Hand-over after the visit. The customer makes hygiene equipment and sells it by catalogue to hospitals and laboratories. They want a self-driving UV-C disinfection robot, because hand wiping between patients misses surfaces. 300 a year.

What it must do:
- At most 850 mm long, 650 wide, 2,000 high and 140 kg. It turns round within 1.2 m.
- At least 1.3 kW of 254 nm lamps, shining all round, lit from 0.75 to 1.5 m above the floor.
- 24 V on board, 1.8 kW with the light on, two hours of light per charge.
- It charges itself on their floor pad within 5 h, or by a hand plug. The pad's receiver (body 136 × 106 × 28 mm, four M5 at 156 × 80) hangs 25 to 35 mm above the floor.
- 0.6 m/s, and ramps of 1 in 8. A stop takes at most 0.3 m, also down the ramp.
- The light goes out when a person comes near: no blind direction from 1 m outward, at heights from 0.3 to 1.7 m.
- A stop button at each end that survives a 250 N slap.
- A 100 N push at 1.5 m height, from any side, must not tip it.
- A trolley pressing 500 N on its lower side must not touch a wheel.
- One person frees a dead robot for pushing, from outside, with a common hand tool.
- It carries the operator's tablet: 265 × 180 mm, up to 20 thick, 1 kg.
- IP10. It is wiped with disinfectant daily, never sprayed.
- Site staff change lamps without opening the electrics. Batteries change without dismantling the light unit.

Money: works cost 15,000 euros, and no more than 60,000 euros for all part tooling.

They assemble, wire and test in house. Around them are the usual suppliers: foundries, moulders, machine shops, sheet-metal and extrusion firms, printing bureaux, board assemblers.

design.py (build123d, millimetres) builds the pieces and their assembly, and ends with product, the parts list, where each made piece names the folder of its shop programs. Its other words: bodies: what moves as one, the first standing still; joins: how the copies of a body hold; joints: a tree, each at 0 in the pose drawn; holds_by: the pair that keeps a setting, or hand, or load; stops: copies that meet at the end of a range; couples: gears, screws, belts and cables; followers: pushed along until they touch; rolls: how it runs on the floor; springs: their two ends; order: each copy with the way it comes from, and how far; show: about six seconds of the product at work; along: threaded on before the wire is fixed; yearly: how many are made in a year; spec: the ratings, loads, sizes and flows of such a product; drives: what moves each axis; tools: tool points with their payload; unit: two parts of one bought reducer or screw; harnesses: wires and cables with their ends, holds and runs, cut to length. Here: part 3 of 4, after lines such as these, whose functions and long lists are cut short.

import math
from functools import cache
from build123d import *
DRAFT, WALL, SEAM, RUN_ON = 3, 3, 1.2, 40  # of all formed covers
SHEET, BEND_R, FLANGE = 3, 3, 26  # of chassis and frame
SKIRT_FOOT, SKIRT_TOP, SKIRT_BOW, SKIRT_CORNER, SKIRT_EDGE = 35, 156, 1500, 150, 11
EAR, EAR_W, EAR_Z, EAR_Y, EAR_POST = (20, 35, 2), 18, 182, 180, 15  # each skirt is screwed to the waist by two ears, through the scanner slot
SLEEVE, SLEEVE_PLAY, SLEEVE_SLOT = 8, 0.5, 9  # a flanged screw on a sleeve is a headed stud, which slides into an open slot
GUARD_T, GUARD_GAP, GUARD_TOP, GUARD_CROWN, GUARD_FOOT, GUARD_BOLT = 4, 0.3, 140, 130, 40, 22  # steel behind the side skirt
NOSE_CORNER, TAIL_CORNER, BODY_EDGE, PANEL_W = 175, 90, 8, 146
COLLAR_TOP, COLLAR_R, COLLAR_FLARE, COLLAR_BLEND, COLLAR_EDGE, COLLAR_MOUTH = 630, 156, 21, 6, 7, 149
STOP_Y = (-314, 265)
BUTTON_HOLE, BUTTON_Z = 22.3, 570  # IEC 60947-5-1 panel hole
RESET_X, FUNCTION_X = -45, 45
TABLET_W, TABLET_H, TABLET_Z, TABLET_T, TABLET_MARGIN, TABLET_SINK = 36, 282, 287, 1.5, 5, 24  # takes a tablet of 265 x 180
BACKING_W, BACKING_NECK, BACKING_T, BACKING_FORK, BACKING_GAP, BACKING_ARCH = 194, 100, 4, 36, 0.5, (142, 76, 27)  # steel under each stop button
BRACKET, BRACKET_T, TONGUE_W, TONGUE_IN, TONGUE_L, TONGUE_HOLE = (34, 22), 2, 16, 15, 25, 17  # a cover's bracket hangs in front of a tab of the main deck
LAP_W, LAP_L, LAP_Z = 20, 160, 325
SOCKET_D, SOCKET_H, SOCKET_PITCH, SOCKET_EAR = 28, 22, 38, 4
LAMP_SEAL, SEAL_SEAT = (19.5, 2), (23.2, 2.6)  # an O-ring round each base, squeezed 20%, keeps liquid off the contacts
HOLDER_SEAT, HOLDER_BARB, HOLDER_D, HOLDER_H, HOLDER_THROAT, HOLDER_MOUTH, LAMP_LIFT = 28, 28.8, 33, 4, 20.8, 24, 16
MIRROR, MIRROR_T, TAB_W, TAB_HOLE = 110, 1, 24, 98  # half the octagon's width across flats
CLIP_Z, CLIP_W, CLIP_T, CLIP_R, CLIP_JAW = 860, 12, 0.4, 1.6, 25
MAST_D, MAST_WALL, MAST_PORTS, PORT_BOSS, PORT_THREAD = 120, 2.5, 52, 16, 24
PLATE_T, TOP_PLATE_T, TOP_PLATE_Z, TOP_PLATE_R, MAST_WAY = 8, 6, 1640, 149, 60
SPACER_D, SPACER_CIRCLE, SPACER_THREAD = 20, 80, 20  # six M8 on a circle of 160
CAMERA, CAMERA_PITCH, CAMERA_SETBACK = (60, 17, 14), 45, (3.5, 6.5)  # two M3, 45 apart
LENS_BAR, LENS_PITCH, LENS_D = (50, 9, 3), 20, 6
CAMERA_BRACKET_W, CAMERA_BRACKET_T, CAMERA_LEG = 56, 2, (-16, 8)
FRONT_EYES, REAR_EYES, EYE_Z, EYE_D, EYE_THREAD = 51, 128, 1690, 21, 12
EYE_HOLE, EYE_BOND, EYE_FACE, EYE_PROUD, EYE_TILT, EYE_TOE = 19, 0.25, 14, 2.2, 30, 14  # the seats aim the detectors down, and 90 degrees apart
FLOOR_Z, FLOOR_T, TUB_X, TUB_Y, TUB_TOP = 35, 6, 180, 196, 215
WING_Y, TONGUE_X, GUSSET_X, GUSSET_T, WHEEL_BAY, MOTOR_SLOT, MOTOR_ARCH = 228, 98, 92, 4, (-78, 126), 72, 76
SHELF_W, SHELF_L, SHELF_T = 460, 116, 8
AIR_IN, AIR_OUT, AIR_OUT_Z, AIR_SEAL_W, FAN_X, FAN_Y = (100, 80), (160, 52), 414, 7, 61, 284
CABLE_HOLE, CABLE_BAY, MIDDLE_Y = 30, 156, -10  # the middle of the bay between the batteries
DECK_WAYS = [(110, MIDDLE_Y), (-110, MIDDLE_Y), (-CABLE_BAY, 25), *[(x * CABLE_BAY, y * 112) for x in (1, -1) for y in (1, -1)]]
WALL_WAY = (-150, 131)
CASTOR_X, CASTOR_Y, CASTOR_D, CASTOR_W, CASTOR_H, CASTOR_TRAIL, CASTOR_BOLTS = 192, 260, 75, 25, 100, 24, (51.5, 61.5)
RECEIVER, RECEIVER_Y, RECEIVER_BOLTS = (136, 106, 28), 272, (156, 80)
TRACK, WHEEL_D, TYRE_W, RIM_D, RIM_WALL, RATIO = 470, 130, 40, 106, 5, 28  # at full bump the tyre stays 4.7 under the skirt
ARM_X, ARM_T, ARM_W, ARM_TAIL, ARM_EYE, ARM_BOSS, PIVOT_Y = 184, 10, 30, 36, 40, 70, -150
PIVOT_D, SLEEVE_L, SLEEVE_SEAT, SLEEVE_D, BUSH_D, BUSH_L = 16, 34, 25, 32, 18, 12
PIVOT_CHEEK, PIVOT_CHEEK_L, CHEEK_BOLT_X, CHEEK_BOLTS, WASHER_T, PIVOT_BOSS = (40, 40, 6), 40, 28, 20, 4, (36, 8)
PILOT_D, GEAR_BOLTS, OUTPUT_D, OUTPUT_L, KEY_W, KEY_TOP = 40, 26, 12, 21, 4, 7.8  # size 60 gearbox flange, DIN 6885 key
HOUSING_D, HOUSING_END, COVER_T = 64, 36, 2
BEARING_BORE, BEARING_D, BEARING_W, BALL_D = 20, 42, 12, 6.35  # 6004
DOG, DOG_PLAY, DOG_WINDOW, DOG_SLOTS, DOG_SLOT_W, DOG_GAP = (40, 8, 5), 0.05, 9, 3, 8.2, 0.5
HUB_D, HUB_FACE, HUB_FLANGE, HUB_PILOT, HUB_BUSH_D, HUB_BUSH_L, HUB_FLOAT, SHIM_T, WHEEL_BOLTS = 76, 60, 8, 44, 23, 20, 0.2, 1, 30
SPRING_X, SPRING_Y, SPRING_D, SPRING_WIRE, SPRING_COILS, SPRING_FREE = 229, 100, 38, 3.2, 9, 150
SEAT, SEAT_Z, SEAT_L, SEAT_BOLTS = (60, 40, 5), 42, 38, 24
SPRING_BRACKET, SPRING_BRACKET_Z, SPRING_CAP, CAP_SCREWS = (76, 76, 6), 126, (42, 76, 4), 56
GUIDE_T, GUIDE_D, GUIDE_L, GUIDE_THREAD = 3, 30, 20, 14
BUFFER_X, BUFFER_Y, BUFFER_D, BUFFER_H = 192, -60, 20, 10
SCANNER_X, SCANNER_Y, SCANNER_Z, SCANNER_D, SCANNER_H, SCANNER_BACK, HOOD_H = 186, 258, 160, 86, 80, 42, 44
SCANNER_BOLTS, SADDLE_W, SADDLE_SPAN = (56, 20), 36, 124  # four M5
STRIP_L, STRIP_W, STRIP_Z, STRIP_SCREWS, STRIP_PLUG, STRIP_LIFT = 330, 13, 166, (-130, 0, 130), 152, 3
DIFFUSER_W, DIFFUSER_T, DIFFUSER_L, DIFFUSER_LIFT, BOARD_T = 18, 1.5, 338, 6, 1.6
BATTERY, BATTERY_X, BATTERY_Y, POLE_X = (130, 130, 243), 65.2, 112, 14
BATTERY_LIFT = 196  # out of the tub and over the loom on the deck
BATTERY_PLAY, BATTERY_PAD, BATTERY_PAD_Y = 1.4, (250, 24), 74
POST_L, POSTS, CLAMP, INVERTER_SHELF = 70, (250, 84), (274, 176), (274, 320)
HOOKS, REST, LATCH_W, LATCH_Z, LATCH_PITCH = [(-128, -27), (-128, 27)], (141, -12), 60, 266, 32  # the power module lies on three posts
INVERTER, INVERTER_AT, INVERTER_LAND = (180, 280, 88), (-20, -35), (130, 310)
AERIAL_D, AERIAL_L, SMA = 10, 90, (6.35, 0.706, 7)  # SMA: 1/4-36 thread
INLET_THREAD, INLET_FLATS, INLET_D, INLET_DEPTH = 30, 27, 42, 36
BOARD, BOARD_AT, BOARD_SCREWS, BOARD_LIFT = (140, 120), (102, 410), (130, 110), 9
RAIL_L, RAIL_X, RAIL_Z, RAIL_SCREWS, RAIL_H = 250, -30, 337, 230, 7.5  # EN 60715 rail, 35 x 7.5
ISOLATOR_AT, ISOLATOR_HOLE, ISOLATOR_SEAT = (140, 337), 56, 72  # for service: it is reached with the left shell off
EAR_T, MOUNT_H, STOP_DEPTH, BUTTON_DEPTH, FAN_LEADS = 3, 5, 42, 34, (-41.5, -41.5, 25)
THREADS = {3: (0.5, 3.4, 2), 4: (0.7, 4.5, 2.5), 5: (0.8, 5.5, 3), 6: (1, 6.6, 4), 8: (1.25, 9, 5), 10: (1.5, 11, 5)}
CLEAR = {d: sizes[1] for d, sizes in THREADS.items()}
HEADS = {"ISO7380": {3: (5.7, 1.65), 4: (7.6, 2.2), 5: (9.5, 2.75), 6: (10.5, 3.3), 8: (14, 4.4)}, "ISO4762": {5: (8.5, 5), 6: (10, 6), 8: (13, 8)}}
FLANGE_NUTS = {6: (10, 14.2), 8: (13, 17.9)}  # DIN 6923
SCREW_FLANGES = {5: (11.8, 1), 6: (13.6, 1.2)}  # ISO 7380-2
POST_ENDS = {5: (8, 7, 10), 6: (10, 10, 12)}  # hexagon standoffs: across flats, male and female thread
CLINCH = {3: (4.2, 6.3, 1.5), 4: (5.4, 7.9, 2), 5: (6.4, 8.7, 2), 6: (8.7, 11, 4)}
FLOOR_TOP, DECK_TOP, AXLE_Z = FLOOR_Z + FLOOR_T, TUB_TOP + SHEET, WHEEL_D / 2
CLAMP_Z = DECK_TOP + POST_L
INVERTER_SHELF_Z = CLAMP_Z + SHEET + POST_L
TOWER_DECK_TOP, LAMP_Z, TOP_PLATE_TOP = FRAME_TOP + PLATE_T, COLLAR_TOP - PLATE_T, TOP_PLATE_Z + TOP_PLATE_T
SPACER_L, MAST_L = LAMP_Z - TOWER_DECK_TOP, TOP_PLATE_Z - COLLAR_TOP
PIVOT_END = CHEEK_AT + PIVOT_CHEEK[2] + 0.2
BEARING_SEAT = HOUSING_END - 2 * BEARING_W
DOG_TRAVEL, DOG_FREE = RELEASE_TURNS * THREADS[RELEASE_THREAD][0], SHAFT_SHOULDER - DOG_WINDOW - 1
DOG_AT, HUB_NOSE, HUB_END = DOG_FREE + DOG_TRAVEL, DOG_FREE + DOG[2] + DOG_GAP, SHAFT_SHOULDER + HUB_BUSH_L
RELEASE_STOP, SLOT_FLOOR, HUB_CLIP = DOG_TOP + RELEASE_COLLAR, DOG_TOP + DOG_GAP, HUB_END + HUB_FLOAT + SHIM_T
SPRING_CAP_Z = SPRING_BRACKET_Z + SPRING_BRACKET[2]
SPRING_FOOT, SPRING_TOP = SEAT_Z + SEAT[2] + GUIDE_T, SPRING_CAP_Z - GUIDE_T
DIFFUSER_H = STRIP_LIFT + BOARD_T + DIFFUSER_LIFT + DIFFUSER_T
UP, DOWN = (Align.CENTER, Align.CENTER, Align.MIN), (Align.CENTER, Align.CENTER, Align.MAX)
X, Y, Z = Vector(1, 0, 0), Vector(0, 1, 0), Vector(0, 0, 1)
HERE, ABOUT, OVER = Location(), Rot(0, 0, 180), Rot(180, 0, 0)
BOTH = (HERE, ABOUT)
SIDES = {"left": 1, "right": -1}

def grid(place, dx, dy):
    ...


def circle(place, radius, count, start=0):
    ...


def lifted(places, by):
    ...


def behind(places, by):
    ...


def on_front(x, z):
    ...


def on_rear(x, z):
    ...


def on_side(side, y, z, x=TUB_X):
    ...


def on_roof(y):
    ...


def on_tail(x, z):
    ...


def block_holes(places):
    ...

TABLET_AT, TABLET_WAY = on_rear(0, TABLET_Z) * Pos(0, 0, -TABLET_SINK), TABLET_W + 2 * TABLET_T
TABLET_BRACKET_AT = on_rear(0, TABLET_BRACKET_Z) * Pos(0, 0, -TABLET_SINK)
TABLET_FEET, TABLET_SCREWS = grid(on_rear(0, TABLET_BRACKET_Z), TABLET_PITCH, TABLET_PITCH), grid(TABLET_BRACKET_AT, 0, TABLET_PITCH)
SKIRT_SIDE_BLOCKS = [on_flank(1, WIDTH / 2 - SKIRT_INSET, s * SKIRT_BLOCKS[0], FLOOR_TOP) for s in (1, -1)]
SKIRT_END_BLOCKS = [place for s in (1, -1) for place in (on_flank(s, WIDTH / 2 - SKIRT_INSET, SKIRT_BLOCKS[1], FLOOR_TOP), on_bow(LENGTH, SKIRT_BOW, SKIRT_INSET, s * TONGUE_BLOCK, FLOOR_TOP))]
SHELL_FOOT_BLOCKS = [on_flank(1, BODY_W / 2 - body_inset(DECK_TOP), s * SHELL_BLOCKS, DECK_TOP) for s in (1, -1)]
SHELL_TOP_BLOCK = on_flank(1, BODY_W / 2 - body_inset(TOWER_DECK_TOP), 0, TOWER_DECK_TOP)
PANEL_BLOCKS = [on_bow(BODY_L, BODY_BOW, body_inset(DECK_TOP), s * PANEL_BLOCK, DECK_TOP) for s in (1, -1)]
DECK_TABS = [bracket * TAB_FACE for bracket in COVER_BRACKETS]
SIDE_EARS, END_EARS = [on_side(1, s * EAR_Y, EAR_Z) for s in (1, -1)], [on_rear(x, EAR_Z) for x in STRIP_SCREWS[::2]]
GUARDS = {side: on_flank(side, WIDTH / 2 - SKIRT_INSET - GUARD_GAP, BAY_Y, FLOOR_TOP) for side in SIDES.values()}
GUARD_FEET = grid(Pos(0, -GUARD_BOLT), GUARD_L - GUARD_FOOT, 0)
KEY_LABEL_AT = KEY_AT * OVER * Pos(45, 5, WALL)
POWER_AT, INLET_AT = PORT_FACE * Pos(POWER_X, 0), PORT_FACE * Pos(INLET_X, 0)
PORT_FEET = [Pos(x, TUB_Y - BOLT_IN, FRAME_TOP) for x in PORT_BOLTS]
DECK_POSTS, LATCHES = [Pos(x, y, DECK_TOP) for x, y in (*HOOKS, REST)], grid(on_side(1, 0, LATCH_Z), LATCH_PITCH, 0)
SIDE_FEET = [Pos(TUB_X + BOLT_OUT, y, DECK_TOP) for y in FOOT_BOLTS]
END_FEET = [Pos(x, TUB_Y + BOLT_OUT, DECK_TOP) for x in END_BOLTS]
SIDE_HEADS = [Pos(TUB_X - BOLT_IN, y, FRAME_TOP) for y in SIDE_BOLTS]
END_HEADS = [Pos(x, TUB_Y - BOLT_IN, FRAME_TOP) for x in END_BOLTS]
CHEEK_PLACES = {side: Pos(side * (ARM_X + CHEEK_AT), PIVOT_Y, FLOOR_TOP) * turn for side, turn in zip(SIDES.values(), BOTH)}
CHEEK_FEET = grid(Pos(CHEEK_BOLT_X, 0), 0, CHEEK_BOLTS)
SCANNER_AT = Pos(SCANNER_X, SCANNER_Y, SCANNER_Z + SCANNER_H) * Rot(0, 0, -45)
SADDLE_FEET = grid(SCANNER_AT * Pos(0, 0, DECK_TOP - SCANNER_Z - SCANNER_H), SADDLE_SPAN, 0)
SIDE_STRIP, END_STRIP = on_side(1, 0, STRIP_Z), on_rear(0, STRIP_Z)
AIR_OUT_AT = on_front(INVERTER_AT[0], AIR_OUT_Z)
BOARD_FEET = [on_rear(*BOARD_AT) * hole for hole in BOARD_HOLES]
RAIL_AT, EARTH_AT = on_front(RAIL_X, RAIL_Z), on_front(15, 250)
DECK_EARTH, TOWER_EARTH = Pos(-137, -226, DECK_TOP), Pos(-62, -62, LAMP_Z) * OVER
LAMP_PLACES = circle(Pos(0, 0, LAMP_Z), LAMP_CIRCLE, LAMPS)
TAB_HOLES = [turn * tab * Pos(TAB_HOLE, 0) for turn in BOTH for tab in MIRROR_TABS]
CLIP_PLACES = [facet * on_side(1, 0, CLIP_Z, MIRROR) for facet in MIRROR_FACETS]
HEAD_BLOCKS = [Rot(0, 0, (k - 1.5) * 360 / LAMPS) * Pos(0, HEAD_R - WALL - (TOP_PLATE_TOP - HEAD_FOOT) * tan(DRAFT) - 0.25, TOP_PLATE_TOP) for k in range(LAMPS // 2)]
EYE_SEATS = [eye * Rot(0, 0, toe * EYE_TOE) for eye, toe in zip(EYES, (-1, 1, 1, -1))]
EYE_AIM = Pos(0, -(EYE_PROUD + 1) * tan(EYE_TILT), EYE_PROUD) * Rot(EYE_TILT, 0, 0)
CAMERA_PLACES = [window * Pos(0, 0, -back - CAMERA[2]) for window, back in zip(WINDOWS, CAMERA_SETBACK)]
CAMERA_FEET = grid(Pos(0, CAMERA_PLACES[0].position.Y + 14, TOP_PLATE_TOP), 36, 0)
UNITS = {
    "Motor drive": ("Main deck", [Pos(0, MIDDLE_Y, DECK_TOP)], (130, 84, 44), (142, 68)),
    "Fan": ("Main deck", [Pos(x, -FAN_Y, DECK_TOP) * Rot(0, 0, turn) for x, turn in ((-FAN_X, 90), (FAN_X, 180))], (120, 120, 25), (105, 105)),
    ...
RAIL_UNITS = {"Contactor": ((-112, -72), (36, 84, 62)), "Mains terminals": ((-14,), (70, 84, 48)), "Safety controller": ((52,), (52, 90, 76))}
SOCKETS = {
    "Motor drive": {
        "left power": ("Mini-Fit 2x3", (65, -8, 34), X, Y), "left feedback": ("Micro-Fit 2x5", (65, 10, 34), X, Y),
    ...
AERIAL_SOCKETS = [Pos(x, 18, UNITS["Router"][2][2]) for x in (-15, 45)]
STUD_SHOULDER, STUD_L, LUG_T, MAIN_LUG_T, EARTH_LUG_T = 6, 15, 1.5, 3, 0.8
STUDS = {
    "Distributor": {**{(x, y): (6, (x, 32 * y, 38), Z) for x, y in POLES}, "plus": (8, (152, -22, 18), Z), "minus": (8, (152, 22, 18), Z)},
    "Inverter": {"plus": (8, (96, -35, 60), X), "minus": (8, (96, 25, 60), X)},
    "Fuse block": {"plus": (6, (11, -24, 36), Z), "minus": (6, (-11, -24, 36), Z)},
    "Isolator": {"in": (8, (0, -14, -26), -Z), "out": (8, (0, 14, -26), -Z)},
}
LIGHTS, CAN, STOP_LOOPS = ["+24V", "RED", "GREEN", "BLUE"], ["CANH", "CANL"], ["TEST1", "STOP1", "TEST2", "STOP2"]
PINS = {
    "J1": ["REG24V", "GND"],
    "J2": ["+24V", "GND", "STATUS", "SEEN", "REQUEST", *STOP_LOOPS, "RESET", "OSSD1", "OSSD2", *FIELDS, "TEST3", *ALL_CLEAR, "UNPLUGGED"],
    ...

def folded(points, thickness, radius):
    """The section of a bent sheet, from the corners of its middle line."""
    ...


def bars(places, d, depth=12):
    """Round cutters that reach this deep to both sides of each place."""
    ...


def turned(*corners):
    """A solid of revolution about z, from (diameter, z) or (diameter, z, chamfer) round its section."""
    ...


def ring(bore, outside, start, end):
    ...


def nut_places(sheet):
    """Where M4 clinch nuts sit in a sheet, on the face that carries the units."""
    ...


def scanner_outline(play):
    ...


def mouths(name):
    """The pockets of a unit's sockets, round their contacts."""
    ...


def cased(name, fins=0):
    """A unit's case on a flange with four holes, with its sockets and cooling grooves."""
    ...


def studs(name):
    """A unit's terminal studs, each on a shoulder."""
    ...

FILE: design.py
def make_distributor():
    """Its fuses are at its ends, where they face the windows of the side frames."""
    plus, minus = (Vector(STUDS["Distributor"][pole][1]) - (14, 0, STUD_SHOULDER) for pole in ("plus", "minus"))
    with BuildPart() as distributor:
        add(cased("Distributor"))
        with Locations((plus + minus) / 2):
            Box(54, 68, 8, align=DOWN)  # insulating tray round the busbars
            Box(54, 4, 26, align=UP)  # barrier
        add(studs("Distributor"))
        with Locations(plus - (13, 0, 0)):
            Box(24, 22, 16, align=UP)  # main fuse under its cover
        add(bars([on_side(-1, y, z, UNITS["Distributor"][2][0] / 2) for y in (-30, -19, -8) for z in (10, 24)], 10, 10))  # fuse holders
    return distributor.part


def make_inverter():
    with BuildPart() as inverter:
        add(cased("Inverter", 15))
        add(studs("Inverter"))
    return inverter.part


def make_fuse_block():
    with BuildPart() as block:
        add(cased("Fuse block"))
        add(studs("Fuse block"))
        with Locations(*grid(Pos(0, 12, UNITS["Fuse block"][2][2]), 0, 16)):
            Box(19, 5, 8, align=UP)  # blade fuses
    return block.part


def make_motor_drive():
    return cased("Motor drive", 9)


def make_computer():
    return cased("Computer", 7)


def make_converter():
    return cased("Converter", 5)


def make_air_seal():
    """It leads the inverter's exhaust through the front bulkhead, away from the batteries."""
    with BuildPart() as seal:
        with BuildSketch():
            RectangleRounded(AIR_OUT[0] + 2 * AIR_SEAL_W, AIR_OUT[1] + 2 * AIR_SEAL_W, 10)
            RectangleRounded(*AIR_OUT, 10, mode=Mode.SUBTRACT)
        extrude(amount=TUB_Y - SHEET + INVERTER_AT[1] - INVERTER[1] / 2)
    return seal.part


def make_router():
    with BuildPart() as router:
        add(cased("Router"))
        with Locations(*AERIAL_SOCKETS):
            Cylinder(SMA[0] / 2, SMA[2], align=UP)
    return router.part


def make_aerial():
    return turned((SMA[0], 0), (AERIAL_D, 0), (AERIAL_D, 20), (AERIAL_D - 2, AERIAL_L, 1), (0, AERIAL_L), (0, SMA[2] + 1), (SMA[0], SMA[2] + 1))


def make_ballast():
    return cased("Ballast", 10)


def make_isolator():
    (width, _, height), pitches = UNITS["Isolator"][2:]
    with BuildPart() as isolator:
        Box(width, width, EAR_T, align=UP)
        add(turned((0, -20), (ISOLATOR_HOLE - 1, -20, 1), (ISOLATOR_HOLE - 1, 0), (62, 0), (58, height), (0, height)))
        with BuildSketch(Plane.XY.offset(height)):
            SlotOverall(52, 12)
        extrude(amount=18)
        add(bars([Pos(16, 0, height + 9) * Rot(90, 0, 0)], 7), mode=Mode.SUBTRACT)  # for the padlock
        add(bars(grid(HERE, *pitches), CLEAR[4]), mode=Mode.SUBTRACT)
        add(studs("Isolator"))
    return isolator.part


def make_fan():
    (side, _, depth), pitches = UNITS["Fan"][2:]
    with BuildPart() as fan:
        with BuildSketch():
            RectangleRounded(side, side, 6)
        extrude(amount=EAR_T)
        Cylinder(side / 2 - 0.2, depth, align=UP)
        Hole(side / 2 - 2.5)
        Cylinder(22, depth - 3, align=UP)
        with PolarLocations(side / 4, 4):
            Box(side / 2 - 2, 4, EAR_T, align=UP)  # struts
        with Locations(*[blade * Rot(32, 0, 0) for blade in circle(Pos(0, 0, 13), 35, 7)]):
            Box(38, 26, 1.5)
        with BuildSketch(Plane.XY.offset(depth)):  # finger guard
            for radius in range(50, 0, -9):
                Circle(radius)
                Circle(radius - 1.6, mode=Mode.SUBTRACT)
            for turn in (0, 90):
                Rectangle(side - 3, 2, rotation=turn)
        extrude(amount=-1.6)
        add(bars(grid(HERE, *pitches), CLEAR[4]), mode=Mode.SUBTRACT)
    return fan.part


def make_speaker():
    (side, _, depth), pitches = UNITS["Speaker"][2:]
    with BuildPart() as speaker:
        Box(side, side, EAR_T, align=UP)
        add(turned((0, 0), (side - 4, 0), (side - 4, EAR_T), (32, 16), (40, 16), (40, depth, 1), (0, depth)))
        Cone(side / 2 - 5, 10, 12, align=UP, mode=Mode.SUBTRACT)
        add(bars(grid(HERE, *pitches), CLEAR[4]), mode=Mode.SUBTRACT)
    return speaker.part


def make_rail():
    half = [(13, 0.5), (13, RAIL_H - 0.5), (17.5, RAIL_H - 0.5)]
    with BuildPart() as rail:
        with BuildSketch(Plane.YZ):
            add(folded([(-y, z) for y, z in half[::-1]] + half, 1, 0.8))
        extrude(amount=RAIL_L / 2, both=True)
        add(bars(grid(HERE, RAIL_SCREWS, 0), CLEAR[4]), mode=Mode.SUBTRACT)
    return rail.part


def railed(name):
    """A unit whose foot snaps over the lips of the rail."""
    width, length, height = RAIL_UNITS[name][1]
    with BuildPart() as case:
        with Locations((0, 0, -4)):
            Box(width, length, height + 4, align=UP)
        chamfer(case.edges().filter_by(Axis.X).group_by(Axis.Z)[-1], 5)
        Box(width, 35.2, 1.1, align=DOWN, mode=Mode.SUBTRACT)
        Box(width, 34, 4, align=DOWN, mode=Mode.SUBTRACT)
        add(mouths(name), mode=Mode.SUBTRACT)
    return case.part


def make_contactor():
    return railed("Contactor")


def make_mains_terminals():
    return railed("Mains terminals")


def make_safety_controller():
    return railed("Safety controller")


def make_receiver():
    with BuildPart() as receiver:
        Box(*RECEIVER, align=UP)
        Box(RECEIVER_BOLTS[0] + 16, RECEIVER[1] + 16, 6, align=DOWN)
        fillet(receiver.edges().filter_by(Axis.Z), 6)
        add(bars(grid(HERE, *RECEIVER_BOLTS), CLEAR[5]), mode=Mode.SUBTRACT)
    return receiver.part


def make_scanner():
    """It hangs by its base, with the conical optics hood down in the slot."""
    with BuildPart() as scanner:
        extrude(scanner_outline(0), amount=HOOD_H - SCANNER_H)
        add(turned((0, -SCANNER_H), (SCANNER_D, -SCANNER_H, 2), (SCANNER_D, 8 - SCANNER_H), (SCANNER_D - 26, HOOD_H - SCANNER_H), (0, HOOD_H - SCANNER_H)))
        with Locations(*[at for _, at, _, _ in SOCKETS["Scanner"].values()]):
            Cylinder(6, 8, align=DOWN)
            with PolarLocations(2.5, 4, 45):
                Cylinder(0.6, 7, align=DOWN, mode=Mode.SUBTRACT)
        add(bars(grid(HERE, *SCANNER_BOLTS), 5, 9), mode=Mode.SUBTRACT)
    return scanner.part


def make_camera():
    with BuildPart() as camera:
        with BuildSketch():
            RectangleRounded(*CAMERA[:2], 3)
        extrude(amount=CAMERA[2] - LENS_BAR[2])
        with BuildSketch():
            SlotOverall(*LENS_BAR[:2])
        extrude(amount=CAMERA[2])
        add(bars([Pos(k * LENS_PITCH, 0, CAMERA[2]) for k in (-1, 0, 1)], LENS_D, 0.5), mode=Mode.SUBTRACT)
        add(bars(grid(HERE, CAMERA_PITCH, 0), 3, 5), mode=Mode.SUBTRACT)
        add(mouths("Camera"), mode=Mode.SUBTRACT)
    return camera.part


def make_detector():
    with BuildPart() as detector:
        Cylinder(EYE_THREAD / 2, 3, align=UP)
        fillet(detector.edges().sort_by(Axis.Z)[-1], 2.5)
        Cylinder(EYE_FACE / 2, 0.8, align=UP)
        Cylinder(EYE_THREAD / 2, 22, align=DOWN)
        add(mouths("Detector"), mode=Mode.SUBTRACT)
    return detector.part


def hexagon(across_flats, height, bore):
    with BuildPart() as nut:
        with BuildSketch():
            RegularPolygon(across_flats / 2, 6, major_radius=False)
            Circle(bore / 2, mode=Mode.SUBTRACT)
        extrude(amount=height)
    return nut.part


def make_stop_body():
    return turned((0, -STOP_DEPTH), (20, -STOP_DEPTH, 1), (20, -14), (22, -14), (22, 0.3), (40, 0.3), (40, 0.05), (43, 0.05), (43, 9, 2), (18.3, 9), (18.3, 1), (0, 1))


def make_stop_knob():
    with BuildPart() as knob:
        add(turned((0, 6), (18, 6), (18, 15), (29, 15, 1), (29, 30), (0, 30)))
        fillet(knob.edges().filter_by(GeomType.CIRCLE).sort_by(Axis.Z)[-1], 6)
    return knob.part


def make_push_button(name):
    return turned((0, -BUTTON_DEPTH), (20, -BUTTON_DEPTH, 1), (20, -14), (22, -14), (22, 0), (28, 0), (28, 2.5, 1), (19, 2.5), (19, 1.5), (0, 1.5)) - mouths(name)


def make_charging_inlet():
    """With its sprung cap shut; the cap's hinge is left out."""
    body = INLET_FLATS - 0.5
    with BuildPart() as inlet:
        add(turned((0, -INLET_DEPTH), (body, -INLET_DEPTH, 1), (body, -14), (INLET_THREAD, -14), (INLET_THREAD, 0), (INLET_D, 0), (INLET_D, 3, 1), (INLET_D - 6, 3), (INLET_D - 6, 9, 2), (0, 9)))
        with GridLocations(INLET_FLATS + INLET_D, 0, 2, 1):
            Box(INLET_D, INLET_D, INLET_DEPTH, align=DOWN, mode=Mode.SUBTRACT)
        add(mouths("Charging inlet"), mode=Mode.SUBTRACT)
    return inlet.part


def make_inlet_nut():
    return hexagon(36, 5, INLET_THREAD)


def make_panel_nut():
    return hexagon(27, 5, 22)

def make_post(d, length):
    across_flats, male, female = POST_ENDS[d]
    with BuildPart() as post:
        add(hexagon(across_flats, length, d))
        with Locations((0, 0, -male)):
            Cylinder(d / 2, male + length - female, align=UP)
    return post.part


def make_clinch_stud():
    return turned((0, 0), (6, 0), (6, 12, 0.6), (0, 12))


def make_stud_sleeve(d, sheet):
    return ring(d + 0.2, SLEEVE, 0, sheet + SLEEVE_PLAY)


def make_grommet(hole=CABLE_HOLE, sheet=SHEET):
    return turned((hole - 6, 2, 1), (hole + 6, 2, 1), (hole + 6, 0), (hole, 0), (hole, -sheet), (hole + 3, -sheet), (hole + 1, -sheet - 2), (hole - 6, -sheet - 2, 1))


def make_battery_pad():
    with BuildPart() as pad:
        Box(*BATTERY_PAD, CLAMP_Z - FLOOR_TOP - BATTERY[2], align=UP)
    return pad.part


def make_flange_nut(d):
    across_flats, flange = FLANGE_NUTS[d]
    with BuildPart() as nut:
        add(hexagon(across_flats, d, d))
        add(ring(d, flange, 0, 1.2))
    return nut.part


def make_terminal_cap(d):
    """Pushed over a nut's hexagon and the end of its stud."""
    across_flats, flange = FLANGE_NUTS[d]
    with BuildPart() as cap:
        add(turned((0, 1.2), (flange, 1.2), (flange, STUD_L + 1, 1), (0, STUD_L + 1)))
        with BuildSketch():
            RegularPolygon(across_flats / 2, 6, major_radius=False)
        extrude(amount=STUD_L - 0.5, mode=Mode.SUBTRACT)
    return cap.part


def make_tie_mount():
    with BuildPart() as mount:
        Box(19, 19, 1.5, align=UP)
        Box(9, 7, MOUNT_H, align=UP)
        with Locations((0, 0, 1.5)):
            Box(5.5, 7, 2, align=UP, mode=Mode.SUBTRACT)
    return mount.part


def screw_size(name):
    return name.replace("Cap screw", "ISO4762").replace("Screw", "ISO7380")


def make_screw(name):
    standard, size = screw_size(name).split(" M")
    d, length = map(int, size.split("x"))
    across, high = HEADS[standard][d]
    with BuildPart() as screw:
        add(turned((0, -length), (d, -length, 0.1 * d), (d, 0), (across, 0), (across, high, high * (0.7 if standard == "ISO7380" else 0.1)), (0, high)))
        with BuildSketch(Plane.XY.offset(high)):
            RegularPolygon((THREADS[d][2] + (standard == "ISO4762")) / 2, 6, major_radius=False)
        extrude(amount=-0.6 * high, mode=Mode.SUBTRACT)
    return screw.part


def make_flanged_screw(d, length):
    with BuildPart() as screw:
        add(make_screw(f"Screw M{d}x{length}"))
        Cylinder(SCREW_FLANGES[d][0] / 2, SCREW_FLANGES[d][1], align=UP)
    return screw.part


def make_clinch_nut(d):
    hole, outside, high = CLINCH[d]
    return turned((d, -0.9), (hole, -0.9), (hole, 0), (outside, 0), (outside, high), (d, high))


def make_standoff():
    return ring(3, CLINCH[3][0], 0, SHEET + BOARD_LIFT)


def make_diffuser_spacer():
    return ring(3.2, 6, 0, DIFFUSER_LIFT)


def make_strip_spacer():
    return ring(3.2, 6, 0, STRIP_LIFT)


def make_large_washer():
    return ring(8.4, 23, 0, WASHER_T)


def make_shell_pin():
    return turned((0, 0), (5, 0, 0.5), (5, -20, 1), (0, -20))


# ---------------------------------------------------------------- where each copy sits, in the order of assembly

# Screws are set with medium thread locker; dogs and release screws are greased
PLACES, BODIES, JOINS = {}, {"chassis": []}, []

# Adhesive mounts for cable ties: the copy that carries each, and its place; the bundle runs along its x
ACROSS = Rot(0, 0, 90)
TIES = {
    "pad": ("Castor shelf-1", Pos(-105, 262, CASTOR_H + SHELF_T)),
    "left rear": ("Main deck-1", Pos(CABLE_BAY, 62, DECK_TOP) * ACROSS),
    "left front": ("Main deck-1", Pos(CABLE_BAY, -62, DECK_TOP) * ACROSS),
    "right rear": ("Main deck-1", Pos(11 - CABLE_BAY, 70, DECK_TOP) * ACROSS),
    "right front": ("Main deck-1", Pos(11 - CABLE_BAY, -70, DECK_TOP) * ACROSS),
    "lan rear": ("Main deck-1", Pos(-10 - CABLE_BAY, 70, DECK_TOP) * ACROSS),
    "lan front": ("Main deck-1", Pos(-10 - CABLE_BAY, -70, DECK_TOP) * ACROSS),
    "lan nose": ("Main deck-1", Pos(-10 - CABLE_BAY, -160, DECK_TOP) * ACROSS),
    **{f"{name} ballasts": (f"Side frame-{k}", on_side(side, 0, 238)) for k, (name, side) in enumerate(SIDES.items(), 1)},
    "packs": ("Inverter shelf-1", Pos(-65, 0, INVERTER_SHELF_Z) * OVER * ACROSS),
    "safety": ("Front bulkhead-1", on_front(94, 252)),
    "mains": ("Front bulkhead-1", on_front(-55, 248)),
    "inverter": ("Front bulkhead-1", on_front(-165, 315) * Pos(0, 0, -SHEET) * OVER * ACROSS),
    "left mains": ("Front bulkhead-1", on_front(150, 452)),
    "right mains": ("Front bulkhead-1", on_front(-150, 452)),
    "front loom": ("Rear bulkhead-1", on_rear(96, 285) * ACROSS),
    "rear loom": ("Rear bulkhead-1", on_rear(50, 296) * ACROSS),
    "crossing": ("Rear bulkhead-1", on_rear(0, 254)),
    "inlet": ("Rear bulkhead-1", on_rear(120, 325) * Pos(0, 0, -SHEET) * OVER),
    "lan": ("Tablet tray-1", Pos(0, 295, TABLET_Z) * OVER),
    **{f"{name} lamp {lamp}": ("Tower deck-1", turn * Pos(x, y, TOWER_DECK_TOP) * Rot(0, 0, way)) for name, turn in zip(SIDES, BOTH) for lamp, x, y, way in ((7, 80, -128, 0), (8, 150, -66, 20), (1, 161, 25, 35), (2, 150, 104, 10))},
    **{f"{name} frame": (f"Side frame-{k}", on_side(side, 0, 464)) for k, (name, side) in enumerate(SIDES.items(), 1)},
    "port": ("Socket bracket-1", Pos(160, 226, TOWER_DECK_TOP + BACKING_T)),
    "mast foot": ("Tower deck-1", Pos(0, 85, TOWER_DECK_TOP) * ACROSS),
    "detectors": ("Upper lamp plate-1", Pos(8, 56, TOP_PLATE_TOP)),
    "mast head": ("Upper lamp plate-1", Pos(72, 12, TOP_PLATE_TOP)),
}


def last(name):
    return f"{name}-{len(PLACES[name])}"


def place_of(copy):
    name, _, number = copy.rpartition("-")
    return PLACES[name][int(number) - 1]


def point(place, at=(0, 0, 0)):
    return [round(v, 3) for v in (place * Pos(at)).position]


def direction(place, way=Z):
    return [round(v, 5) for v in (place * Pos(way)).position - place.position]


def put(name, place, body=None, join=None):
    """Adds a copy, on a moving body or joined (other copy, kind) if so said, and gives its name."""
    PLACES.setdefault(name, []).append(place)
    if body:
        BODIES.setdefault(body, []).append(last(name))
    if join:
        JOINS.append([last(name), *join])
    return last(name)


def step(copies, way, travel):
    return [{"put": copies, "from": list(way), "travel": travel}]


def fit(name, places, travel=30, way=Z, **more):
    """Adds copies and gives their steps; each comes from this way of its own place."""
    batches = {}
    for place in places:
        batches.setdefault(tuple(direction(place, way)), []).append(put(name, place, **more))
    return [one for way, copies in batches.items() for one in step(copies, way, travel)]


def group(name, steps, *path):
    """What is built aside and goes in as one; the path leads from its place outward."""
    return [{"group": name, "steps": steps}, {"put": ["@" + name], "path": [list(move) for move in path]}]


def tie_mounts(copy):
    return fit("Tie mount", [place for on, place in TIES.values() if on == copy], 15, join=(copy, "glue"))


def sheet_with_nuts(name, turn=HERE, heads=()):
    steps = fit(name, [turn])
    pressed = (last(name), "press")
    steps += fit("Clinch nut M4", [turn * nut for nut in behind(nut_places(name), SHEET)], 10, join=pressed)
    return steps + fit("Clinch nut M6", [turn * nut for nut in behind(heads, SHEET)], 10, join=pressed) + tie_mounts(last(name))


def mounted(name, turn=HERE, screw="Screw M4x10"):
    _, places, _, pitches = UNITS[name]
    places = [turn * place for place in places]
    return fit(name, places, 60) + fit(screw, lifted([hole for place in places for hole in grid(place, *pitches)], EAR_T), 15)


def terminal_nuts(name, d, lugs):
    """Nuts and their caps on a unit's studs of this size, over lugs this thick."""
    places = [place * Plane(at, z_dir=axis).offset(lugs).location for place in PLACES[name] for size, at, axis in STUDS[name].values() if size == d]
    return [one for place in places for one in fit(f"Flange nut M{d}", [place], STUD_L) + fit(f"Terminal cap M{d}", [place], STUD_L, join=(last(f"Flange nut M{d}"), "press"))]


def chassis():
    floors = ("Rear floor-1", "Front floor-1")
    steps = fit("Rear floor", [HERE])
    for (name, side), turn in zip(SIDES.items(), BOTH):
        wall = fit("Side wall", [turn]) + fit("Pivot boss", behind([on_side(side, PIVOT_Y, AXLE_Z)], SHEET), join=(last("Side wall"), "weld"))
        steps += group(name + " wall", wall, Z * 30)
    steps += fit("Front floor", [HERE], way=-Z) + fit("End wall", BOTH, 200)
    JOINS.extend([wall, floor, "weld"] for k, floor in enumerate(floors, 1) for wall in ("Side wall-1", "Side wall-2", f"End wall-{k}"))  # MIG stitch welds, in a jig
    JOINS.extend([f"End wall-{a}", f"Side wall-{b}", "weld"] for a in (1, 2) for b in (1, 2))
    for k, (turn, side) in enumerate(zip(BOTH, SIDES.values()), 1):
        steps += fit("Gusset", [turn * on_side(1, TUB_Y, FLOOR_TOP, x - GUSSET_T / 2) for x in (GUSSET_X, -GUSSET_X)], 150, X, join=(floors[k - 1], "weld"))
        steps += fit("Castor shelf", [turn], 150, Y, join=(f"End wall-{k}", "weld"))
        JOINS.extend([f"Castor shelf-{k}", f"Gusset-{n}", "weld"] for n in (2 * k - 1, 2 * k))
        steps += fit("Spring bracket", [Pos(side * TUB_X, SPRING_Y, SPRING_BRACKET_Z) * turn], 90, X, join=(f"Side wall-{k}", "weld"))
    for k, turn in enumerate(BOTH, 1):
        for wall, feet in ((f"Side wall-{k}", SIDE_FEET), (f"End wall-{k}", END_FEET)):
            steps += fit("Clinch nut M6", [turn * nut for nut in behind(feet, 2 * SHEET)], 10, join=(wall, "press"))
    return steps + fit("Grommet", [on_rear(*WALL_WAY)], 15) + tie_mounts("Castor shelf-1")


CASTORS = {f"{end} {name}": Pos(side * CASTOR_X, y, CASTOR_H) for end, y in (("front", -CASTOR_Y), ("rear", CASTOR_Y)) for name, side in SIDES.items()}
CASTOR_AXLE = on_side(1, CASTOR_TRAIL, CASTOR_D / 2 - CASTOR_H, 0)


def underside():
    steps = []
    for name, place in CASTORS.items():
        steps += step([put("Castor plate", place), put("Castor fork", place, name + " fork"), put("Castor wheel", place * CASTOR_AXLE, name + " roller")], -Z, 110)
        steps += fit("Screw M8x12", behind(grid(place, *CASTOR_BOLTS), 2.5), CASTOR_H + 15)
    pad = Pos(0, RECEIVER_Y, FLOOR_Z)
    return steps + fit("Charging receiver", [pad], 40, -Z) + fit("Screw M5x12", behind(grid(pad, *RECEIVER_BOLTS), 6))


def drive(name, side):
    arm, wheel, rotor = name + " arm", name + " wheel", name + " rotor"
    axle, pivot, out = on_side(side, 0, AXLE_Z, ARM_X), on_side(side, PIVOT_Y, AXLE_Z, ARM_X), X * side
    seat, top = (Pos(side * SPRING_X, SPRING_Y, z) for z in (SPRING_FOOT - GUIDE_T, SPRING_CAP_Z))

    spindle = fit("Wheel shaft", [axle], body=wheel) + fit("Release screw", [axle], 80, -Z, body=name + " release")
    spindle.append({"put": [put("Dog", axle * Pos(0, 0, DOG_AT), name + " dog")], "path": [list(out * -DOG_TRAVEL), direction(axle, X * DOG[0])]})
    spindle += fit("Dog spring", lifted([axle], OUTPUT_L), 45, -Z) + fit("Bearing cover", lifted([axle], HOUSING_END), 50, -Z, body=arm)
    for place in lifted([axle], HOUSING_END - BEARING_W) + lifted([axle], BEARING_SEAT):
        spindle += step([put("Bearing inner ring", place, wheel, (last("Wheel shaft"), "press")), put("Bearing outer ring", place, arm)], -out, 50)
    spindle += fit("Circlip", lifted([axle], BEARING_SEAT), 20, -Z, body=wheel, join=(last("Wheel shaft"), "snap")) + fit("Bearing housing", [axle], 50, -Z, body=arm)

    steps = fit("Swing arm", [on_side(1, 0, AXLE_Z, side * (ARM_X + ARM_T / 2) - ARM_T / 2)], body=arm)
    steps += fit("Pivot sleeve", [pivot], body=arm, join=(last("Swing arm"), "press"))
    steps += fit("Pivot bush", [pivot * OVER, *lifted([pivot], SLEEVE_L)], body=arm, join=(last("Pivot sleeve"), "press")) + fit("Pivot pin", [pivot], 50, -Z)
    steps += fit("Spring seat", [Pos(side * (ARM_X + ARM_T), SPRING_Y, SEAT_Z) * (HERE if side > 0 else ABOUT)], 30, X, body=arm)
    steps += fit("Screw M5x12", grid(on_side(side, SPRING_Y, AXLE_Z, ARM_X + ARM_T + SEAT[2]), SEAT_BOLTS, 0), body=arm)
    steps += fit("Spring guide", [seat], body=arm) + fit("Screw M5x16", behind([seat], SEAT[2]), body=arm)
    gearmotor = {"Gearbox case": arm, "Gearbox output": wheel, "Motor stator": arm, "Motor rotor": rotor, "Brake body": arm, "Brake disc": rotor, "Encoder case": arm, "Encoder disc": rotor}
    steps += step([put(piece, axle, body) for piece, body in gearmotor.items()], -out, 40) + group(name + " spindle", spindle, out * 40)
    steps += fit("Cap screw M5x45", lifted(circle(axle, GEAR_BOLTS, 4, 45), HOUSING_END + COVER_T), 60, body=arm)
    steps += group(name + " hub", fit("Wheel hub", [axle], body=wheel) + fit("Hub bush", [axle], body=wheel, join=(last("Wheel hub"), "press")), out * 40)
    steps += fit("Hub shim", lifted([axle], HUB_END + HUB_FLOAT), body=wheel) + fit("Circlip", behind([axle], -HUB_CLIP), 20, -Z, body=wheel, join=(last("Wheel shaft"), "snap"))

    buffers = fit("Buffer", [Pos(side * BUFFER_X, BUFFER_Y, FLOOR_TOP), Pos(side * BUFFER_X, SPRING_Y, SPRING_BRACKET_Z) * OVER], 10)
    steps = buffers + group(name + " drive", steps, out * 260)
    cheek, guard = CHEEK_PLACES[side], GUARDS[side]
    steps += fit("Pivot cheek", [cheek], 60, X) + fit("Screw M8x12", lifted([cheek * foot for foot in CHEEK_FEET], PIVOT_CHEEK[2]))
    steps += fit("Large washer", lifted([pivot], PIVOT_END)) + fit("Cap screw M8x70", lifted([pivot], PIVOT_END + WASHER_T), 80)
    cap = fit("Spring cap", [top]) + fit("Spring guide", [top * OVER]) + fit("Screw M5x16", lifted([top], SPRING_CAP[2]))
    steps += fit("Spring", lifted([seat], GUIDE_T), 90) + group(name + " spring cap", cap, Z * 40) + fit("Screw M6x50", lifted(grid(top, 0, CAP_SCREWS), SPRING_CAP[2]), 55)
    steps += group(name + " wheel", fit("Wheel rim", [axle], body=wheel) + fit("Tyre", [axle], 50, body=wheel, join=(last("Wheel rim"), "overmould")), out * 90)
    steps += fit("Cap screw M6x12", lifted(circle(axle, WHEEL_BOLTS, 5, 18), HUB_FACE + RIM_WALL), body=wheel)  # 10 N m
    return steps + fit("Wheel guard", [guard], 60, Y) + fit("Screw M8x12", lifted([guard * foot for foot in GUARD_FEET], GUARD_T))


def lights():
    steps = fit("Ear post", [turn * ear for turn in BOTH for ear in END_EARS])
    for turn in BOTH:
        for strip in (turn * SIDE_STRIP, turn * END_STRIP):
            holes = [strip * Pos(x, 0) for x in STRIP_SCREWS]
            steps += fit("Strip spacer", holes) + fit("Light strip", lifted([strip], STRIP_LIFT)) + fit("Diffuser spacer", lifted(holes, STRIP_LIFT + BOARD_T))
            steps += fit("Diffuser", [strip]) + fit("Screw M3x16", lifted(holes, DIFFUSER_H))
    return steps


def main_deck():
    deck = sheet_with_nuts("Main deck", heads=DECK_POSTS) + fit("Clinch nut M5", behind(DECK_TABS, SHEET), 10, join=("Main deck-1", "press"))
    deck += fit("Grommet", [Pos(x, y, DECK_TOP) for x, y in DECK_WAYS], 15)
    hooks = [Pos(x, y, CLAMP_Z) for x, y in HOOKS]
    steps = group("main deck", deck, Z * 60) + mounted("Motor drive") + fit("Post", DECK_POSTS)
    return steps + fit("Hook sleeve", hooks) + fit("Flanged screw M6x12", lifted(hooks, SHEET + SLEEVE_PLAY))


def power_module():
    """All that carries the main current is wired on the bench; every lead that leaves it ends in a plug."""
    posts = grid(Pos(0, 0, CLAMP_Z), *POSTS)
    steps = sheet_with_nuts("Battery clamp", heads=lifted(LATCHES, -SHEET)) + fit("Clinch stud", posts, 20, -Z, join=("Battery clamp-1", "press"))
    steps += fit("Battery pad", behind(grid(HERE, 0, 2 * BATTERY_PAD_Y), -CLAMP_Z), join=("Battery clamp-1", "glue"))
    steps += mounted("Distributor", screw="Screw M4x8") + terminal_nuts("Distributor", 6, LUG_T) + fit("Post", behind(posts, -SHEET - POST_L), 30, -Z)
    steps += group("inverter shelf", sheet_with_nuts("Inverter shelf"), Z * 60) + fit("Flange nut M6", lifted(posts, POST_L + 2 * SHEET))
    steps += mounted("Inverter") + mounted("Fuse block") + mounted("Converter") + fit("Air seal", behind([AIR_OUT_AT], SHEET), way=-Z, join=("Inverter-1", "glue"))
    steps += mounted("Isolator") + terminal_nuts("Isolator", 8, MAIN_LUG_T) + terminal_nuts("Distributor", 8, MAIN_LUG_T)
    return steps + terminal_nuts("Inverter", 8, 2 * MAIN_LUG_T) + terminal_nuts("Fuse block", 6, MAIN_LUG_T)


def raised(name, turn, steps, feet, out):
    return group(name, steps, direction(turn, out * 200)) + fit("Screw M6x16", [turn * foot for foot in lifted(feet, SHEET)], 20)


def controls():
    board = on_rear(*BOARD_AT)
    steps = raised("front bulkhead", ABOUT, sheet_with_nuts("Front bulkhead", heads=[ABOUT * head for head in END_HEADS]), END_FEET, Y)
    rear = sheet_with_nuts("Rear bulkhead", heads=END_HEADS + PORT_FEET) + fit("Standoff", lifted(BOARD_FEET, -SHEET), 20, -Z, join=("Rear bulkhead-1", "press"))
    bracket = fit("Tablet bracket", [TABLET_BRACKET_AT]) + fit("Clinch nut M4", behind(TABLET_SCREWS, TABLET_T) + behind(TABLET_FEET, SHEET + TABLET_T), 10, join=("Tablet bracket-1", "press"))
    rear += group("tablet bracket", bracket, Y * -30) + fit("Screw M4x8", TABLET_FEET)
    steps += raised("rear bulkhead", HERE, rear, END_FEET, Y) + mounted("Fan") + mounted("Speaker")
    for name, turn in zip(("rear", "front"), BOTH):
        place = turn * SCANNER_AT
        steps += group(name + " scanner", fit("Scanner", [place]) + fit("Scanner saddle", [place]) + fit("Screw M5x10", lifted(grid(place, *SCANNER_BOLTS), SHEET)), Z * 90)
        steps += fit("Screw M4x10", [turn * foot for foot in lifted(SADDLE_FEET, SHEET)])
    steps += fit("Rail", [RAIL_AT]) + fit("Screw M4x8", lifted(grid(RAIL_AT, RAIL_SCREWS, 0), 1)) + fit("Screw M4x6", lifted([EARTH_AT, DECK_EARTH], EARTH_LUG_T))
    for name, (along, _) in RAIL_UNITS.items():
        steps += fit(name, lifted([on_front(x, RAIL_Z) for x in along], RAIL_H), 150, join=("Rail-1", "snap"))
    steps += group("tablet tray", fit("Tablet tray", [TABLET_AT]) + tie_mounts("Tablet tray-1"), Y * 200) + fit("Tablet cheek", [TABLET_AT], 200) + fit("Screw M4x8", lifted(TABLET_SCREWS, 2 * TABLET_T), 200)
    steps += mounted("Computer") + mounted("Router") + fit("Aerial", [place_of("Router-1") * socket for socket in AERIAL_SOCKETS], 20)
    return steps + fit("Interface board", lifted([board], BOARD_LIFT)) + fit("Screw M3x8", lifted(BOARD_FEET, BOARD_LIFT + BOARD_T))


def tower():
    spacers, ports = circle(Pos(0, 0, TOWER_DECK_TOP), SPACER_CIRCLE, 6), circle(Pos(0, 0, COLLAR_TOP), MAST_PORTS, 4, 45)
    steps = fit("Mast", [Pos(0, 0, COLLAR_TOP)]) + fit("Lower lamp plate", [Pos(0, 0, LAMP_Z)], way=-Z) + fit("Cap screw M8x25", behind(ports, PLATE_T))
    steps += fit("Collar seal", [Pos(0, 0, LAMP_Z)], way=-Z, join=("Lower lamp plate-1", "glue")) + fit("Lamp seal", lifted(LAMP_PLACES, SEAL_SEAT[1] / 2), way=-Z)
    steps += fit("Lamp socket", LAMP_PLACES, way=-Z) + fit("Screw M3x8", behind([hole for lamp in LAMP_PLACES for hole in grid(lamp, 0, SOCKET_PITCH)], SOCKET_EAR))
    steps += fit("Tower spacer", spacers, way=-Z) + fit("Cap screw M8x25", lifted(spacers, SPACER_L + PLATE_T))
    steps += fit("Upper lamp plate", [Pos(0, 0, TOP_PLATE_Z)]) + fit("Cap screw M8x25", lifted(ports, MAST_L + TOP_PLATE_T)) + tie_mounts("Upper lamp plate-1")
    steps += fit("Upper grommet", [Pos(0, 0, TOP_PLATE_TOP)]) + fit("Lower grommet", [Pos(0, 0, LAMP_Z) * OVER]) + fit("Screw M4x6", lifted([TOWER_EARTH], EARTH_LUG_T))
    for name, turn, tabs in zip(("rear", "front"), BOTH, (TAB_HOLES[:2], TAB_HOLES[2:])):
        clips = [turn * clip for clip in CLIP_PLACES]
        half = fit("Reflector", [turn])
        pressed = (last("Reflector"), "press")
        half += fit("Clinch nut M4", lifted(tabs, COLLAR_TOP + MIRROR_T) + behind(tabs, MIRROR_T - TOP_PLATE_Z), 10, join=pressed) + fit("Clinch nut M3", behind(clips, MIRROR_T), 10, join=pressed)
        half += fit("Lamp clip", clips) + fit("Screw M3x6", lifted(clips, CLIP_T), 40)
        steps += group(name + " reflector", half, direction(turn * Rot(0, 0, 67.5), X * 220))
    steps += fit("Screw M4x12", behind(TAB_HOLES, -LAMP_Z)) + fit("Screw M4x10", lifted(TAB_HOLES, TOP_PLATE_TOP))
    steps += group("tower deck", fit("Tower deck", [HERE]) + tie_mounts("Tower deck-1"), Z * -40) + fit("Cap screw M8x25", behind(spacers, PLATE_T))
    steps = group("tower", steps, Z * 60) + fit("Front backing", [HERE]) + fit("Rear backing", [HERE])
    port = fit("Socket bracket", [HERE]) + tie_mounts("Socket bracket-1") + fit("Power button", [POWER_AT], 60) + fit("Panel nut", behind([POWER_AT], BACKING_T), 45)
    port += fit("Charging inlet", [INLET_AT], 60) + fit("Inlet nut", behind([INLET_AT], BACKING_T), 45) + fit("Port seal", [HERE], way=Y, join=("Socket bracket-1", "glue"))
    feet = [turn * head for turn in BOTH for head in END_HEADS] + PORT_FEET
    return steps + group("port", port, Z * 60) + fit("Screw M6x20", lifted(feet, PLATE_T + BACKING_T))


def upper_works():
    """Batteries and power module go in under the standing tower, by the way that they come out for service. The batteries stay dead until the power button is pressed."""
    left, right = (raised(name + " frame", turn, sheet_with_nuts("Side frame", turn, SIDE_HEADS) + mounted("Ballast", turn), SIDE_FEET, X) for name, turn in zip(SIDES, BOTH))
    heads = lifted(SIDE_HEADS, PLATE_T)
    steps = right + tower() + fit("Screw M6x16", [ABOUT * head for head in heads])
    packs = [put("Battery", Pos(0, MIDDLE_Y) * turn * Pos(x, BATTERY_Y, FLOOR_TOP)) for turn in BOTH for x in (BATTERY_X, -BATTERY_X)]
    steps += [{"put": [pack], "path": [list(Z * BATTERY_LIFT), list(X * 420)]} for pack in sorted(packs, key=lambda pack: place_of(pack).position.X)]
    return steps + group("power module", power_module(), X * 420) + left + fit("Screw M6x16", heads) + fit("Screw M6x12", LATCHES)


def panel_device(place, *copies):
    return step(list(copies), direction(place), 60) + fit("Panel nut", behind([place], WALL + 0.1), 45)


def covers():
    """Every cover screw lies level, and a straight driver reaches it through the scanner slot of the standing robot."""
    steps = []
    for end, turn, y, buttons in (("Front", ABOUT, STOP_Y[0], ()), ("Rear", HERE, STOP_Y[1], (RESET_X, FUNCTION_X))):
        name, bonded = f"{end} panel", (f"{end} panel-1", "glue")
        panel = fit(name, [HERE]) + fit("Cover bracket", [turn * block for block in PANEL_BLOCKS], 20, -Y, join=bonded)
        panel += fit("Lap strip", behind([turn * on_tail(s * PANEL_W / 2, LAP_Z) for s in (1, -1)], WALL + 0.1), 20, join=bonded)
        for hand, side in SIDES.items():
            panel += fit(f"{end} {hand} seal", [HERE], 30, X * side, join=bonded)
        panel += panel_device(on_roof(y), put("Stop body", on_roof(y)), put("Stop knob", on_roof(y), end.lower() + " knob"))
        for x in buttons:
            panel += panel_device(on_tail(x, BUTTON_Z), put("Push button", on_tail(x, BUTTON_Z)))
        steps += group(name.lower(), panel, Z * 6, direction(turn, Y * 260))
    for name, turn in (("Left shell", HERE), ("Right shell", ABOUT)):
        bonded = (name + "-1", "glue")
        shell = fit(name, [HERE]) + fit("Cover bracket", [turn * block for block in SHELL_FOOT_BLOCKS], 20, -Y, join=bonded) + fit("Fixing block", [turn * SHELL_TOP_BLOCK], 20, -Y, join=bonded)
        shell += fit("Shell pin", lifted(block_holes([turn * SHELL_TOP_BLOCK]), 12), 20, -Z)
        steps += group(name.lower(), shell, Z * 9, direction(turn, X * 260))
    steps += fit("Flanged screw M5x10", lifted(DECK_TABS, BRACKET_T), 120)
    for k, turn in enumerate(BOTH, 1):
        for name, bumper, blocks, ears, out in (("Skirt end", "End bumper", SKIRT_END_BLOCKS, lifted(END_EARS, EAR_POST), Y), ("Skirt side", "Side bumper", SKIRT_SIDE_BLOCKS, SIDE_EARS, X)):
            bonded, blocks, ears = (f"{name}-{k}", "glue"), [turn * block for block in blocks], [turn * ear for ear in ears]
            cover = fit(name, [turn]) + fit("Fixing block", blocks, 30, -Z, join=bonded) + fit(bumper, [turn], 130, join=bonded)
            cover += fit("Skirt ear", [ear * Plane((0, SKIRT_TOP - EAR_Z, 0), Z, Y).location for ear in ears], join=bonded)
            cover += fit("Skirt sleeve", behind(block_holes(blocks), 0)) + fit("Flanged screw M5x16", behind(block_holes(blocks), FLOOR_T + SLEEVE_PLAY))
            if name == "Skirt side":
                cover += fit("Key label", [turn * KEY_LABEL_AT], join=bonded)
            steps += group(f"{name.lower()} {k}", cover, direction(turn, out * 200)) + fit("Flanged screw M5x10", lifted(ears, EAR[2]), 200)
    return steps


def lamps_and_head():
    steps = []
    for k, place in enumerate(LAMP_PLACES, 1):
        lamp = [put("Lamp base", place), put("Lamp tube", place, join=(f"Lamp clip-{k}", "clamp")), put("Lamp cap", place)]
        steps.append({"put": lamp, "path": [list(Z * LAMP_LIFT), direction(place, X * 60)]})
    steps += fit("Lamp holder", lifted(LAMP_PLACES, TOP_PLATE_TOP - LAMP_Z), join=("Upper lamp plate-1", "snap"))
    cameras = fit("Camera bracket", [HERE])
    for place in CAMERA_PLACES:
        cameras += fit("Camera", [place], 90, X) + fit("Screw M3x6", behind(grid(place, CAMERA_PITCH, 0), CAMERA_BRACKET_T))
    steps += group("cameras", cameras, Z * 60) + fit("Screw M4x8", lifted(CAMERA_FEET, CAMERA_BRACKET_T))
    for name, turn, seats in (("Head front", ABOUT, EYE_SEATS[:2]), ("Head rear", HERE, EYE_SEATS[2:])):
        blocks, bonded = [turn * block for block in HEAD_BLOCKS], (name + "-1", "glue")
        half = fit(name, [HERE]) + fit("Fixing block", blocks, 20, -Y, join=bonded) + fit("Detector seat", seats, join=bonded) + fit("Detector", [seat * EYE_AIM for seat in seats])
        if name == "Head rear":
            half += fit("Head seal", [HERE], 30, -Y, join=bonded)
        steps += group(name.lower(), half, Z * 0.2, direction(turn, Y * 200)) + fit("Flanged screw M5x16", behind(block_holes(blocks), TOP_PLATE_T))
    return steps


ORDER = chassis() + underside() + drive("left", 1) + drive("right", -1) + lights() + main_deck() + controls() + upper_works() + covers() + lamps_and_head()


# ---------------------------------------------------------------- wiring
#
# Rails
#   PACK    21 to 29.4 V, 160 Ah from four batteries, each fused 40 A. The power button works the switches inside them: off, every rail is dead.
#           Charged at 40 A by the pad or the inlet, each fused 50 A; each battery ends its own charge
#   CHARGE  10 mA loop that the chargers feed, so that flat batteries charge too. Both charge inputs are open unless it is closed:
#           by the second pole of the power button, and by a relay on the interface board, which opens to stop a charge
#   MAIN    73 A through the 125 A fuse and the isolator to inverter and fuse block, sized for 90 A: with the light on the total is held to 1.8 kW, 86 A at 21 V
#   DRIVE   16 A, fused 20 A, to the motor drive
#   LOGIC   3.7 A, fused 7.5 A, to the converter
#   REG24V  24 V, 3.4 A from the converter to the interface board, which gives PC24V (4 A fuse), +24V (2 A fuse) and from that +12V and +3V3
#   L, N    230 V, 6.8 A from the inverter through two contactors in series to four twin ballasts; its own 10 A breaker guards them
#   PE      a screw each on frame, chassis and tower; the coat is masked under these and under the reflector tabs
# Loads and inputs
#   motors, brakes, Hall sensors, encoders     motor drive          left and right motor and feedback harnesses
#   stop buttons, reset button, scanners       safety controller    front ones direct, rear ones through board and front loom
#   safe torque off, contactors, inverter      safety controller    a stop cuts lamps and inverter at once, and the torque after a ramp of 0.5 s (SS1)
#   lamp request                               safety controller    24 V from a high-side switch of the interface board, by the front loom
#   scanner fields                             safety controller    chosen by speed and direction, from the encoder tracks that the drive loops through
#   person detectors                           safety controller    CLEAR is high only while a detector is fed and sees nobody; TEST3 drops before each run to prove it
#   contact of the charging inlet              safety controller    no torque without UNPLUGGED
#   fans, lights, ballast enable               interface board      front and rear loom
#   cameras, speaker; batteries' gauges        computer             head harness, rear loom; CAN at 250 kbit/s
# Encoder pairs are twisted inside their braids but listed as single wires


MODULE, DOOR = "@power module", "@left frame"

def end_on(copy, by, at, out, row=X, **more):
    """An end from the piece's own coordinates."""
    place = place_of(copy)
    return {"on": copy, "by": by, "at": point(place, at), "out": direction(place, out), "row": direction(place, row), **more}


def plug(copy, socket, **more):
    return end_on(copy, *SOCKETS[copy.rpartition("-")[0]][socket], **more)


def lug(copy, stud, out, stacked=0):
    d, at, axis = STUDS[copy.rpartition("-")[0]][stud]
    return end_on(copy, f"ring M{d}", Vector(at) + axis * stacked, axis, axis) | {"out": list(out)}


def leads(copy, at, out, pitch=2):
    return end_on(copy, "lead", at, out, pitch=pitch)


def earth(number, place, out):
    return {"on": f"Screw M4x6-{number}", "by": "ring M4", "at": point(place), "out": list(out), "row": direction(place)}


def header(ref, board="Interface board-1"):
    return {"board": board, "ref": ref}


def tie(name, bundle):
    place = TIES[name][1]
    number = [point(mount) for mount in PLACES["Tie mount"]].index(point(place)) + 1
    return {"tie": f"Tie mount-{number}", "at": point(place, Z * (MOUNT_H + bundle / 2)), "along": direction(place, X)}


def fork(at, along):
    return {"at": list(at), "along": list(Vector(along).normalized())}


def run(*via, cover=None, turn=HERE, mirror=1):
    via = [point(turn, (mirror * stop[0], *stop[1:])) if isinstance(stop, tuple) else stop for stop in via]
    return {"via": via, "cover": cover} if cover else via


COLOURS = {"GND": "black", "+24V": "red", "LOGIC": "red", "REG24V": "red", "PC24V": "red", "PACK": "red", "PAD": "red", "INLET": "red", "MAIN": "red", "DRIVE": "red", "+12V": "yellow", "+5V": "orange", "+3V3": "orange",
           "CANH": "yellow", "CANL": "green", "RED": "brown", "GREEN": "green", "BLUE": "blue", "L": "brown", "N": "blue", "PE": "green-yellow"}


def wires(nets, a, b, size, amps=0.02, first=(1, 1)):
    """Wires from pin to pin, from these first pins on."""
    return [[net, f"{a}.{first[0] + k}", f"{b}.{first[1] + k}", f"{size} {COLOURS.get(net.split('_')[0], 'white')}", amps * (net != "PE")] for k, net in enumerate(nets)]


def from_board(ref, first, count, to, size, amps=0.02, pin=1):
    return wires(PINS[ref][first - 1:first - 1 + count], "board", to, size, amps, (first, pin))


def can_pair(ref, to, pin):
    first = PINS[ref].index(CAN[0]) + 1
    return {"kind": "2x0.25 twisted pair", "d": 3.4, "from": "board", "to": to, "cores": [[net, str(first + k), str(pin + k), COLOURS[net], 0.02] for k, net in enumerate(CAN)]}


def link(name, after, a, b, way, nets, size, amps=0.02, **holds):
    return {"name": name, "after": after, "ends": {"a": a, "b": b}, "holds": holds, "runs": [way], "wires": wires(nets, "a", "b", size, amps)}


def cable(name, a, b, way, kind, **holds):
    return {"name": name, "after": "Interface board-1", "ends": {"a": a, "b": b}, "holds": holds, "runs": [way], "cables": [{"from": "a", "to": "b", **kind}]}
